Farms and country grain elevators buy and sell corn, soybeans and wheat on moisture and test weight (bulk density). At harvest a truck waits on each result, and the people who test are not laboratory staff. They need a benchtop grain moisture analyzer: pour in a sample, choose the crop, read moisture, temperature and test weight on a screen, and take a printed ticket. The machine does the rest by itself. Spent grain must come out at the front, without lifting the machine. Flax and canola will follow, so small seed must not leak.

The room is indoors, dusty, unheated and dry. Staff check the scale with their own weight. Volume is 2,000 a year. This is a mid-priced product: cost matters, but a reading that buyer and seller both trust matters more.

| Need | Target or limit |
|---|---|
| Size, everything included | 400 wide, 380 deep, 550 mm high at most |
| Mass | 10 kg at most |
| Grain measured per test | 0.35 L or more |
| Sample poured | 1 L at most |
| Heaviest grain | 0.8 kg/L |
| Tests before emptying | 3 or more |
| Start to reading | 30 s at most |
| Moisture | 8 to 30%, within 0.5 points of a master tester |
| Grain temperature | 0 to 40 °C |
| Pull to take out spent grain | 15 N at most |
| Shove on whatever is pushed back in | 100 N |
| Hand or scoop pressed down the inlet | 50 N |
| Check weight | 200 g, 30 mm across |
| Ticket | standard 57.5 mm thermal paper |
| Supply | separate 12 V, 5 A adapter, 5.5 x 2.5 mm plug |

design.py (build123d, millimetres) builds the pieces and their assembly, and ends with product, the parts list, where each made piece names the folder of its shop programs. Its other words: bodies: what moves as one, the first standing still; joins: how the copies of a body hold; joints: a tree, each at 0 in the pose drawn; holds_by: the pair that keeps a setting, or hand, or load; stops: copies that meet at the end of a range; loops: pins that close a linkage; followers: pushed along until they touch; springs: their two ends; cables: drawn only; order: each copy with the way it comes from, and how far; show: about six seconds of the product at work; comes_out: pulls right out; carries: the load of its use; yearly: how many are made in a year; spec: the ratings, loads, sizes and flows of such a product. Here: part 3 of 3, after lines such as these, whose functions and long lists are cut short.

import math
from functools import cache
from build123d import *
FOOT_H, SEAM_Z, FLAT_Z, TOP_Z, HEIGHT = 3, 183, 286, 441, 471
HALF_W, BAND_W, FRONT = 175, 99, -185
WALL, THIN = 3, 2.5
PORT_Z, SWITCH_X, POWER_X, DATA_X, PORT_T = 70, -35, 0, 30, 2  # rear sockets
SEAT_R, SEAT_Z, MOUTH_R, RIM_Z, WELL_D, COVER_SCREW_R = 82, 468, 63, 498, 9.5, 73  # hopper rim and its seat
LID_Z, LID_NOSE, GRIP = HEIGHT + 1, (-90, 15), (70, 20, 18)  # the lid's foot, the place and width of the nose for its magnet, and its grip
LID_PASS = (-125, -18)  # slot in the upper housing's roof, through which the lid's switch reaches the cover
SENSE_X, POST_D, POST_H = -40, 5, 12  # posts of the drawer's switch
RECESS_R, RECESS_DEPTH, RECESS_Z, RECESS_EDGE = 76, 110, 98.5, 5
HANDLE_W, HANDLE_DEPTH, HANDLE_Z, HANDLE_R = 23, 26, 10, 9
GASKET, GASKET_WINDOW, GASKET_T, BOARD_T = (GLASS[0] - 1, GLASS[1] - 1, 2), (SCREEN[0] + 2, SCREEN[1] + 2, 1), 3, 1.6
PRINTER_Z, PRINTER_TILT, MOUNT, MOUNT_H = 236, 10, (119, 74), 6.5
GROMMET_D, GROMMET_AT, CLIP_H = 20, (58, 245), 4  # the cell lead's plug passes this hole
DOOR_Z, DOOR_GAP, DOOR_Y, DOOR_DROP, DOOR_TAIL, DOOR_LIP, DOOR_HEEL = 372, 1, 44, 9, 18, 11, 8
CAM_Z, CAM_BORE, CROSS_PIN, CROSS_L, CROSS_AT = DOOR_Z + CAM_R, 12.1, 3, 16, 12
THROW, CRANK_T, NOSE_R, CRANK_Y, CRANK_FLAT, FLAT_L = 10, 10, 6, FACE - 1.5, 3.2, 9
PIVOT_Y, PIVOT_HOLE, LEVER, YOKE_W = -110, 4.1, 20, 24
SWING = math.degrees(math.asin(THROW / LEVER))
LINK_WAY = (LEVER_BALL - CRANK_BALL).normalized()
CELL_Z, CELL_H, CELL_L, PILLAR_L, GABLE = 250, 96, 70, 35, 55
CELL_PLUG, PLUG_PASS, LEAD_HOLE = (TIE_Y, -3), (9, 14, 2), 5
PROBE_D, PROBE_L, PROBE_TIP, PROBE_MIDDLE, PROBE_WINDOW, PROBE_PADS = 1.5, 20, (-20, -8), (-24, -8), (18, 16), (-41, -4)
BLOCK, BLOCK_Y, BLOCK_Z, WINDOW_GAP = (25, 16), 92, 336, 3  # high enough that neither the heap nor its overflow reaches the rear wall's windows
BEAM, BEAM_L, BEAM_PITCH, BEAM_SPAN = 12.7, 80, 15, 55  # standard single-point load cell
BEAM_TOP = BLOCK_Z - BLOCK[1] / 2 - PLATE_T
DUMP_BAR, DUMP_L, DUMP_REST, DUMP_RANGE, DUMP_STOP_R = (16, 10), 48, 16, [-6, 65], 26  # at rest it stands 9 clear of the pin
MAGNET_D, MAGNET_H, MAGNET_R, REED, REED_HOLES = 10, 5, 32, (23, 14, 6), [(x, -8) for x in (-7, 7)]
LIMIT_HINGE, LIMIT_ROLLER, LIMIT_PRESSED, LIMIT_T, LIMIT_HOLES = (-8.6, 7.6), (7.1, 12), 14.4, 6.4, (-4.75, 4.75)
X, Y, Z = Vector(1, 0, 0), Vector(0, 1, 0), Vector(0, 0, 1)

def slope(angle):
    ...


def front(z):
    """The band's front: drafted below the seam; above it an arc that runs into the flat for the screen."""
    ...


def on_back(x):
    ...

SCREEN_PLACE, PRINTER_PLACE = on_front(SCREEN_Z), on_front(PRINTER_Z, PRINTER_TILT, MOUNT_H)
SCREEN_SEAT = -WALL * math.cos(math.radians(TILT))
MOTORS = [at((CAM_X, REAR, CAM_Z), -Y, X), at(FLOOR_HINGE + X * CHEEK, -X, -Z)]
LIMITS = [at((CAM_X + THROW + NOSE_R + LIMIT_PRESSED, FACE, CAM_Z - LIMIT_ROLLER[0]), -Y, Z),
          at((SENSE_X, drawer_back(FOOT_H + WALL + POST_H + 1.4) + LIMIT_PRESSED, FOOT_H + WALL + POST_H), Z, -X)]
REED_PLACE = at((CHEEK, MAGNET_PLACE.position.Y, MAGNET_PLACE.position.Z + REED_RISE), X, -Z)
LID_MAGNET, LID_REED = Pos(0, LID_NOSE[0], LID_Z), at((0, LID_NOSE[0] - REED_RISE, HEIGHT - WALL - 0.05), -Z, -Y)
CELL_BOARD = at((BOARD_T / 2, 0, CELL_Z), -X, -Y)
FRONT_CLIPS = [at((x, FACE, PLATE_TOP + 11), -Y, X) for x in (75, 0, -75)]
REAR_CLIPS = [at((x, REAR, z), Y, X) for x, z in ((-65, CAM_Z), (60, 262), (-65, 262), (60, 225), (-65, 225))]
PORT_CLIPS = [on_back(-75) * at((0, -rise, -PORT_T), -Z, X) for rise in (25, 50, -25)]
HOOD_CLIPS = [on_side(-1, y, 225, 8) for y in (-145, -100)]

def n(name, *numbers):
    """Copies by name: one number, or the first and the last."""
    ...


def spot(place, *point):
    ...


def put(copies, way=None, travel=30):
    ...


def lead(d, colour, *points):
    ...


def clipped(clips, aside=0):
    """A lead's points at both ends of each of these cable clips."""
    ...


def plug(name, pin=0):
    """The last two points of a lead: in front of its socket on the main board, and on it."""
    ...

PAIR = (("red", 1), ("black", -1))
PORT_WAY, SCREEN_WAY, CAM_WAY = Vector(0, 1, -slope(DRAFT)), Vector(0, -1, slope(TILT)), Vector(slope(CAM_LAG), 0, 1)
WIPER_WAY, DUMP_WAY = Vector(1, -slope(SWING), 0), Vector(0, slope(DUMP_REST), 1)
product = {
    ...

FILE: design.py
    "cables": [
        # Each grey lead is a screened cable of four or five cores, drawn as one
        lead(2, "red", spot(on_back(POWER_X), 0, 0, -18), (POWER_X - 4, 104, PORT_Z), (SWITCH_X + 11, 102, PORT_Z), spot(on_back(SWITCH_X), 7, 0, -19)),

        lead(2, "red", spot(on_back(SWITCH_X), 0, 0, -19), (SWITCH_X - 12, 106, PORT_Z + 6), *clipped(PORT_CLIPS[:1], -1), (-110, 106, 112), (-124, 62, 185), *plug("power", 2)),
        lead(2, "black", spot(on_back(POWER_X), 0, -4, -18), (POWER_X - 12, 106, PORT_Z + 16), *clipped(PORT_CLIPS[:1], 1), (-107, 108, 117), (-120, 62, 183), *plug("power", -2)),
        lead(4, "grey", spot(on_back(DATA_X), 0, 0, -18), (DATA_X - 8, 104, PORT_Z + 20), *clipped(PORT_CLIPS[1:2]), (-112, 110, 160), (-128, 70, 280), *plug("data")),
        *[lead(1.5, colour, spot(MOTORS[0], -70, 8 * s, -12.5), (-40, 86, CAM_Z + 3 * s), *clipped(REAR_CLIPS[:1], -s), (-104, 80, 360 + s), *plug("load motor", 1.25 * s)) for colour, s in PAIR],
        *[lead(1.2, colour, spot(MOTORS[1], -70, -8 * s, -12.5), (104, 62 + 4 * s, 302 + 2 * s), (100, 84 + s, 262), *clipped(REAR_CLIPS[3:], 0.6 * s - 1.2), (-104, 80, 224 + s),
               *plug("dump motor", 1.25 * s)) for colour, s in PAIR],
        *[lead(1.2, colour, spot(REED_PLACE, REED[0] / 2, s, REED[2] / 2), (97, 22, 200 + s), (100, 70, 198 + s), (86, 86, 216 + s), *clipped(REAR_CLIPS[3:], 0.6 * s + 1.2),
               (-104, 83, 228 + s), *plug("dump switch", 1.25 * s)) for colour, s in PAIR],
        *[lead(1.2, colour, spot(LIMITS[0], -3.6 + 4.4 * s, -9, LIMIT_T / 2), (104, -79, CAM_Z + 4 * s), *clipped(FRONT_CLIPS, s), (-108, -76, CAM_Z + s),
               *plug("load switch", 1.25 * s)) for colour, s in PAIR],
        *[lead(1.2, colour, spot(LIMITS[1], -3.6 + 4.4 * s, -9, LIMIT_T / 2), (SENSE_X - 4 * s, 117, 28), *clipped(PORT_CLIPS[2:], s), (-125, 108 + s, 75), (-148, 50, 190 + s),
               (-142, -30, 238 + s), *plug("drawer switch", 1.25 * s)) for colour, s in PAIR],
        *[lead(1.2, colour, spot(LID_REED, REED[0] / 2, s, REED[2] / 2), (-8 - s, -122, 462), (-45, -122, 456 + s), (-100, -90, 452 + s), (-125, -45, 450 + s),
               *[(LID_PASS[0] + s, LID_PASS[1], z) for z in (TOP_Z + 5, TOP_Z - 7)], *plug("lid switch", 1.25 * s)) for colour, s in PAIR],

        *[lead(0.5, colour, spot(CELL_BOARD, PROBE_TIP[0] - PROBE_L, PROBE_TIP[1] + 0.3 * s, BOARD_T / 2), spot(CELL_BOARD, PROBE_PADS[0], PROBE_TIP[1] + 0.3 * s, 4 + s),
               *[spot(CELL_BOARD, PROBE_PADS[0], PROBE_PADS[1] + 1.8 * (1 + s), z) for z in (5 + s, BOARD_T)]) for colour, s in PAIR],
        lead(3, "grey", *[(x, CELL_PLUG[0], CELL_Z + CELL_PLUG[1]) for x in (-BOARD_T / 2, -34, -40, -46)], (-58, 47, 268), (-70, 55, 268),
             *[(x, *GROMMET_AT) for x in (-82, -88, -94, -100)], *plug("cell")),
        lead(3, "grey", (BEAM_SPAN / 2 + BEAM_L / 2, BLOCK_Y, BEAM_TOP - BEAM / 2), (84, 92, 312), (84, 84, 272), *clipped(REAR_CLIPS[1:3]), (-106, 80, 268), *plug("load cell")),
        # Screen and printer leads run taut to clips on the left wall. Their loops, which let the upper housing be set aside, hang in the wing, clear of the drawer
        lead(4, "grey", spot(SCREEN_PLACE, -50, 0, SCREEN_SEAT - 7), (-60, -148, 336), (-150, -145, 268), *clipped(HOOD_CLIPS[:1]), (-160, -140, 70), (-155, -85, 70), (-150, -60, 240), *plug("screen")),
        lead(4, "grey", spot(PRINTER_PLACE, -35, 0, -48), (-46, -126, 226), (-150, -104, 246), *clipped(HOOD_CLIPS[1:]), (-150, -118, 45), (-130, -100, 45), (-130, -80, 180), *plug("printer")),
    ],
    "order": [
        put(["Lower housing-1"]), put(n("Foot", 1, 4), -Z), put(["Power switch-1", "Rocker-1"], PORT_WAY), put(["Power socket-1", "Data socket-1"], PORT_WAY),
        put(n("Socket nut", 1, 2) + n("Cable clip", 9, 11), -PORT_WAY), put(["Home switch-2", "Switch lever-2"], Z), put(n("Post screw", 1, 2), Z),
        *[{"group": f"strap {k}", "steps": [put([f"Seam strap-{k}"]), put(n("Clinch nut", 2 * k + 1, 2 * k + 2), X if k < 3 else -X)]} for k in (1, 2, 3, 4)],
        put(["@strap 1", "@strap 2"], X), put(["@strap 3", "@strap 4"], -X), put(n("Screw M3", 23, 24), -X), put(n("Screw M3", 25, 26), X),
        {"group": "cell", "steps": [
            put(["Centre electrode-1"]), put(["Grain probe-1"], -X), put(n("Cell gasket", 1, 2), -X), put(n("Cell gasket", 3, 4), X),
            put(n("Cell stud", 1, 4), -X), put(n("Cell standoff", 1, 4), X), put(["Cell wall-1"], -X, 40), put(["Cell wall-2"], X, 40),
            {"group": "left electrode", "steps": [put(["Outer electrode-1"]), put(["Spring post-1", "Cell grommet-1"], X)]},
            {"group": "right electrode", "steps": [put(["Outer electrode-2"]), put(["Blind grommet-1"], X)]},
            put(["@left electrode"], -X), put(["@right electrode"], X),
            put(n("Cell washer", 1, 4), -X), put(n("Cell screw", 1, 4), -X), put(n("Cell washer", 5, 8), X), put(n("Cell screw", 5, 8), X),
            {"group": "cell floor", "steps": [put(["Cell floor-1"]), put(["Standoff-1"], X), put(["Lifter stud-1"], -X), put(["Lifter pin-1"], X)]},
            put(["@cell floor"], -Z, 40), put(["Floor pin-1"], X, 95), put(n("E-clip", 5, 6), Y), put(["Floor spring-1"], -X),
            put(n("Post washer", 1, 2), -X), put(n("Screw M3", 13, 14), -X)]},
        {"group": "scale", "steps": [
            put(["Scale bracket-1"]), put(["Beam spacer-1"], Z), put(["Load cell-1"], Z), put(n("Beam screw", 1, 2), -Z),
            {"group": "overload stop", "steps": [put(["Beam screw-3"]), put(["Overload nut-1"], Z)]}, put(["@overload stop"], -Z),
            put(["Beam spacer-2"], Z), put(["Cell block-1"], Z), put(n("Block screw", 1, 2), Z, 40)]},
        {"group": "upper stop", "steps": [
            put(["Scale bracket-2"]), {"group": "stop screw", "steps": [put(["Beam screw-4"]), put(["Overload nut-2"], -Z)]}, put(["@stop screw"], Z)]},
        {"group": "dump", "steps": [put(["Dump arm-1"]), put(["Magnet-1"], X)]},
        {"group": "door", "steps": [put(["Rear door-1"]), put(["Door seal-1"], -Y)]},
        {"group": "shaft", "steps": [put(["Camshaft-1"]), put(["Door cam-1"], -Y, 50), put(["Door cam-2"], Y, 50), put(n("Spring pin", 1, 2), CAM_WAY)]},
        {"group": "front", "steps": [
            put(["Front plate-1"]), put(n("Frame nut", 17, 18), Y), put(["Bush-1"] + n("Cable clip", 1, 3), -Y), put(["Pivot bracket-1"], -Y), put(n("Plate screw", 9, 10), -Y),
            put(["Thrust sleeve-1"], Z), put(["Strike-off arm-1"], (-THROW / LEVER, -math.cos(math.radians(SWING)), 0), 170), put(["Pivot pin-1"], Z, 95), put(n("E-clip", 7, 8), X),
            put(["Wiper-1"], WIPER_WAY), put(n("Post washer", 3, 5), WIPER_WAY), put(n("Wiper screw", 1, 3), WIPER_WAY), put(n("Lever nut", 2, 4), -WIPER_WAY),
            put(["Home switch-1", "Switch lever-1"], -Y), put(n("Switch screw", 1, 2), -Y), put(n("Switch nut", 1, 2), Y, 10)]},
        {"group": "link", "steps": [
            put(["Link rod-1"]), put(["Link nut-1"], -LINK_WAY), put(["Link nut-2"], LINK_WAY),
            put(["Rod end-1", "Rod end ball-1"], -LINK_WAY), put(["Rod end-2", "Rod end ball-2"], LINK_WAY)]},
        {"group": "top", "steps": [put(["Deck-1"]), put(n("Frame nut", 19, 22) + n("Hopper nut", 1, 4), -Z), put(["Hopper-1"], Z, 90), put(n("Screw M3", 1, 4), Z)]},
        {"group": "works", "steps": [
            put(["Frame-1"]), put(n("Frame nut", 1, 4), Z), put(n("Frame nut", 5, 8) + n("Standoff", 2, 7), X), put(n("Frame nut", 9, 12) + n("Clinch nut", 1, 2), -X),
            put(n("Frame nut", 13, 16), -Y), put(n("Standoff", 8, 9), X), put(["Grommet-1"], -X), put(n("Cable clip", 4, 8), Y),
            put(["@scale"], Y, 40), put(n("Frame screw", 5, 6), Y), put(["@upper stop"], Y, 40), put(n("Frame screw", 7, 8), Y),
            put(["Motor-1", "Motor shaft-1"], Y), put(n("Screw M3", 5, 8), -Y), put(["Motor-2", "Motor shaft-2"], X), put(n("Screw M3", 9, 12), -X),
            put(["@dump"], -X), put(["Set screw-2"], DUMP_WAY, 10), put(["Reed switch-1"], X), put(n("Screw M3", 21, 22), X),
            put(["@cell"], -Y, 190), put(n("Dowel", 1, 2) + ["Screw M4-5"], -X), put(n("Dowel", 3, 4) + ["Screw M4-6"], X),
            put(["@shaft"], -Y, 160), put(["Set screw-1"], X, 10),
            put(["@door"], -Y, 150), put(["Front door-1"], -Y, 90), put(n("Door pin", 1, 2), X, 200), put(n("E-clip", 1, 4), Z),
            put(["@front"], -Y, 120), put(n("Plate screw", 1, 2), -X), put(n("Plate screw", 5, 6), X), put(["Crank-1"], -Y, 15), put(["Set screw-3"], Z, 10),
            put(["Ball spacer-1"], -Y, 10), put(["Ball spacer-2"], Z), put(["@link"], Z), put(["Link screw-1"], -Y), put(["Lever nut-1"], X, 15), put(["Link screw-2"], Z),
            put(["@top"], Z, 90), put(n("Plate screw", 3, 4), -X), put(n("Plate screw", 7, 8), X), put(["Main board-1"], -X), put(n("Screw M3", 15, 20), -X)]},
        put(["@works"], Z, 80), put(n("Frame screw", 1, 4), -Z, 140),
        {"group": "hood", "steps": [
            put(["Upper housing-1"]), {"group": "bezel", "steps": [put(["Screen bezel-1"]), put(["Screen gasket-1"], -SCREEN_WAY)]},
            put(["@bezel"], SCREEN_WAY), put(["Screen module-1", "Screen glass-1"], -SCREEN_WAY), put(n("Bezel screw", 1, 4), -SCREEN_WAY),
            put(["Printer mount-1"], -Y), put(["Printer-1", "Printer door-1", "Paper roll-1"], (0, -1, slope(PRINTER_TILT)), 60),
            put(["Badge-1"], -Y), put(n("Cable clip", 12, 13), X)]},
        put(["@hood"], Z, 280), put(n("Screw M3", 27, 28), -X), put(n("Screw M3", 29, 30), X),
        {"group": "cover", "steps": [put(["Top cover-1"]), put(["Reed switch-2"], -Z)]},
        put(["@cover"], Z), put(n("Screw M4", 1, 4), Z, 50), put(["Hopper rim-1"], Z, 40),
        {"group": "lid", "steps": [put(["Lid-1"]), put(["Magnet-2"], -Z)]},
        put(["@lid"], Z, 40), put(["Drawer-1"], -Y, 280),
    ],
    "show": [{"move": {"power": 20}, "light": True, "seconds": 0.5}, {"move": {"load": 360}, "seconds": 2.2, "steady": True}, {"move": {"dump": DUMP_RANGE[1]}, "seconds": 0.7},
             {"move": {"dump": 0}, "seconds": 0.6}, {"move": {"drawer": 190}, "seconds": 1.2}, {"move": {"drawer": 0}, "seconds": 1}],
    "carries": [{"on": ["Front door-1", "Rear door-1"], "newtons": 7}, {"on": ["Cell floor-1"], "newtons": 3.5}, {"on": ["Drawer-1"], "newtons": 25}],
    # The main board limits each motor to 860 N mm. The supply is a separate 12 V 5 A mains adapter
    "spec": {"size": [2 * HALF_W, None, RIM_Z + THIN + GRIP[2]], "grams": 8700, "volts": 12, "watts": 48,
             "work": [{"drive": "load", "by": "motor", "out": "strike", "travel": 2 * SWING, "newtons": 300, "rated": 860},
                      {"drive": "dump", "by": "motor", "out": "floor", "travel": 45, "newtons": 50, "rated": 860}],
             "loads": [{"on": "Drawer-1", "newtons": 15, "way": -Y, "at": (0, front(RECESS_Z) + HANDLE_DEPTH, RECESS_Z / 2)},
                       {"on": "Drawer-1", "newtons": 100, "way": Y, "at": (0, front(RECESS_Z), RECESS_Z / 2)},
                       {"on": "Rear door-1", "newtons": 50, "way": -Z, "at": (0, 10, DOOR_Z)}, {"on": "Screen glass-1", "newtons": 10, "way": -SCREEN_WAY}]},
}
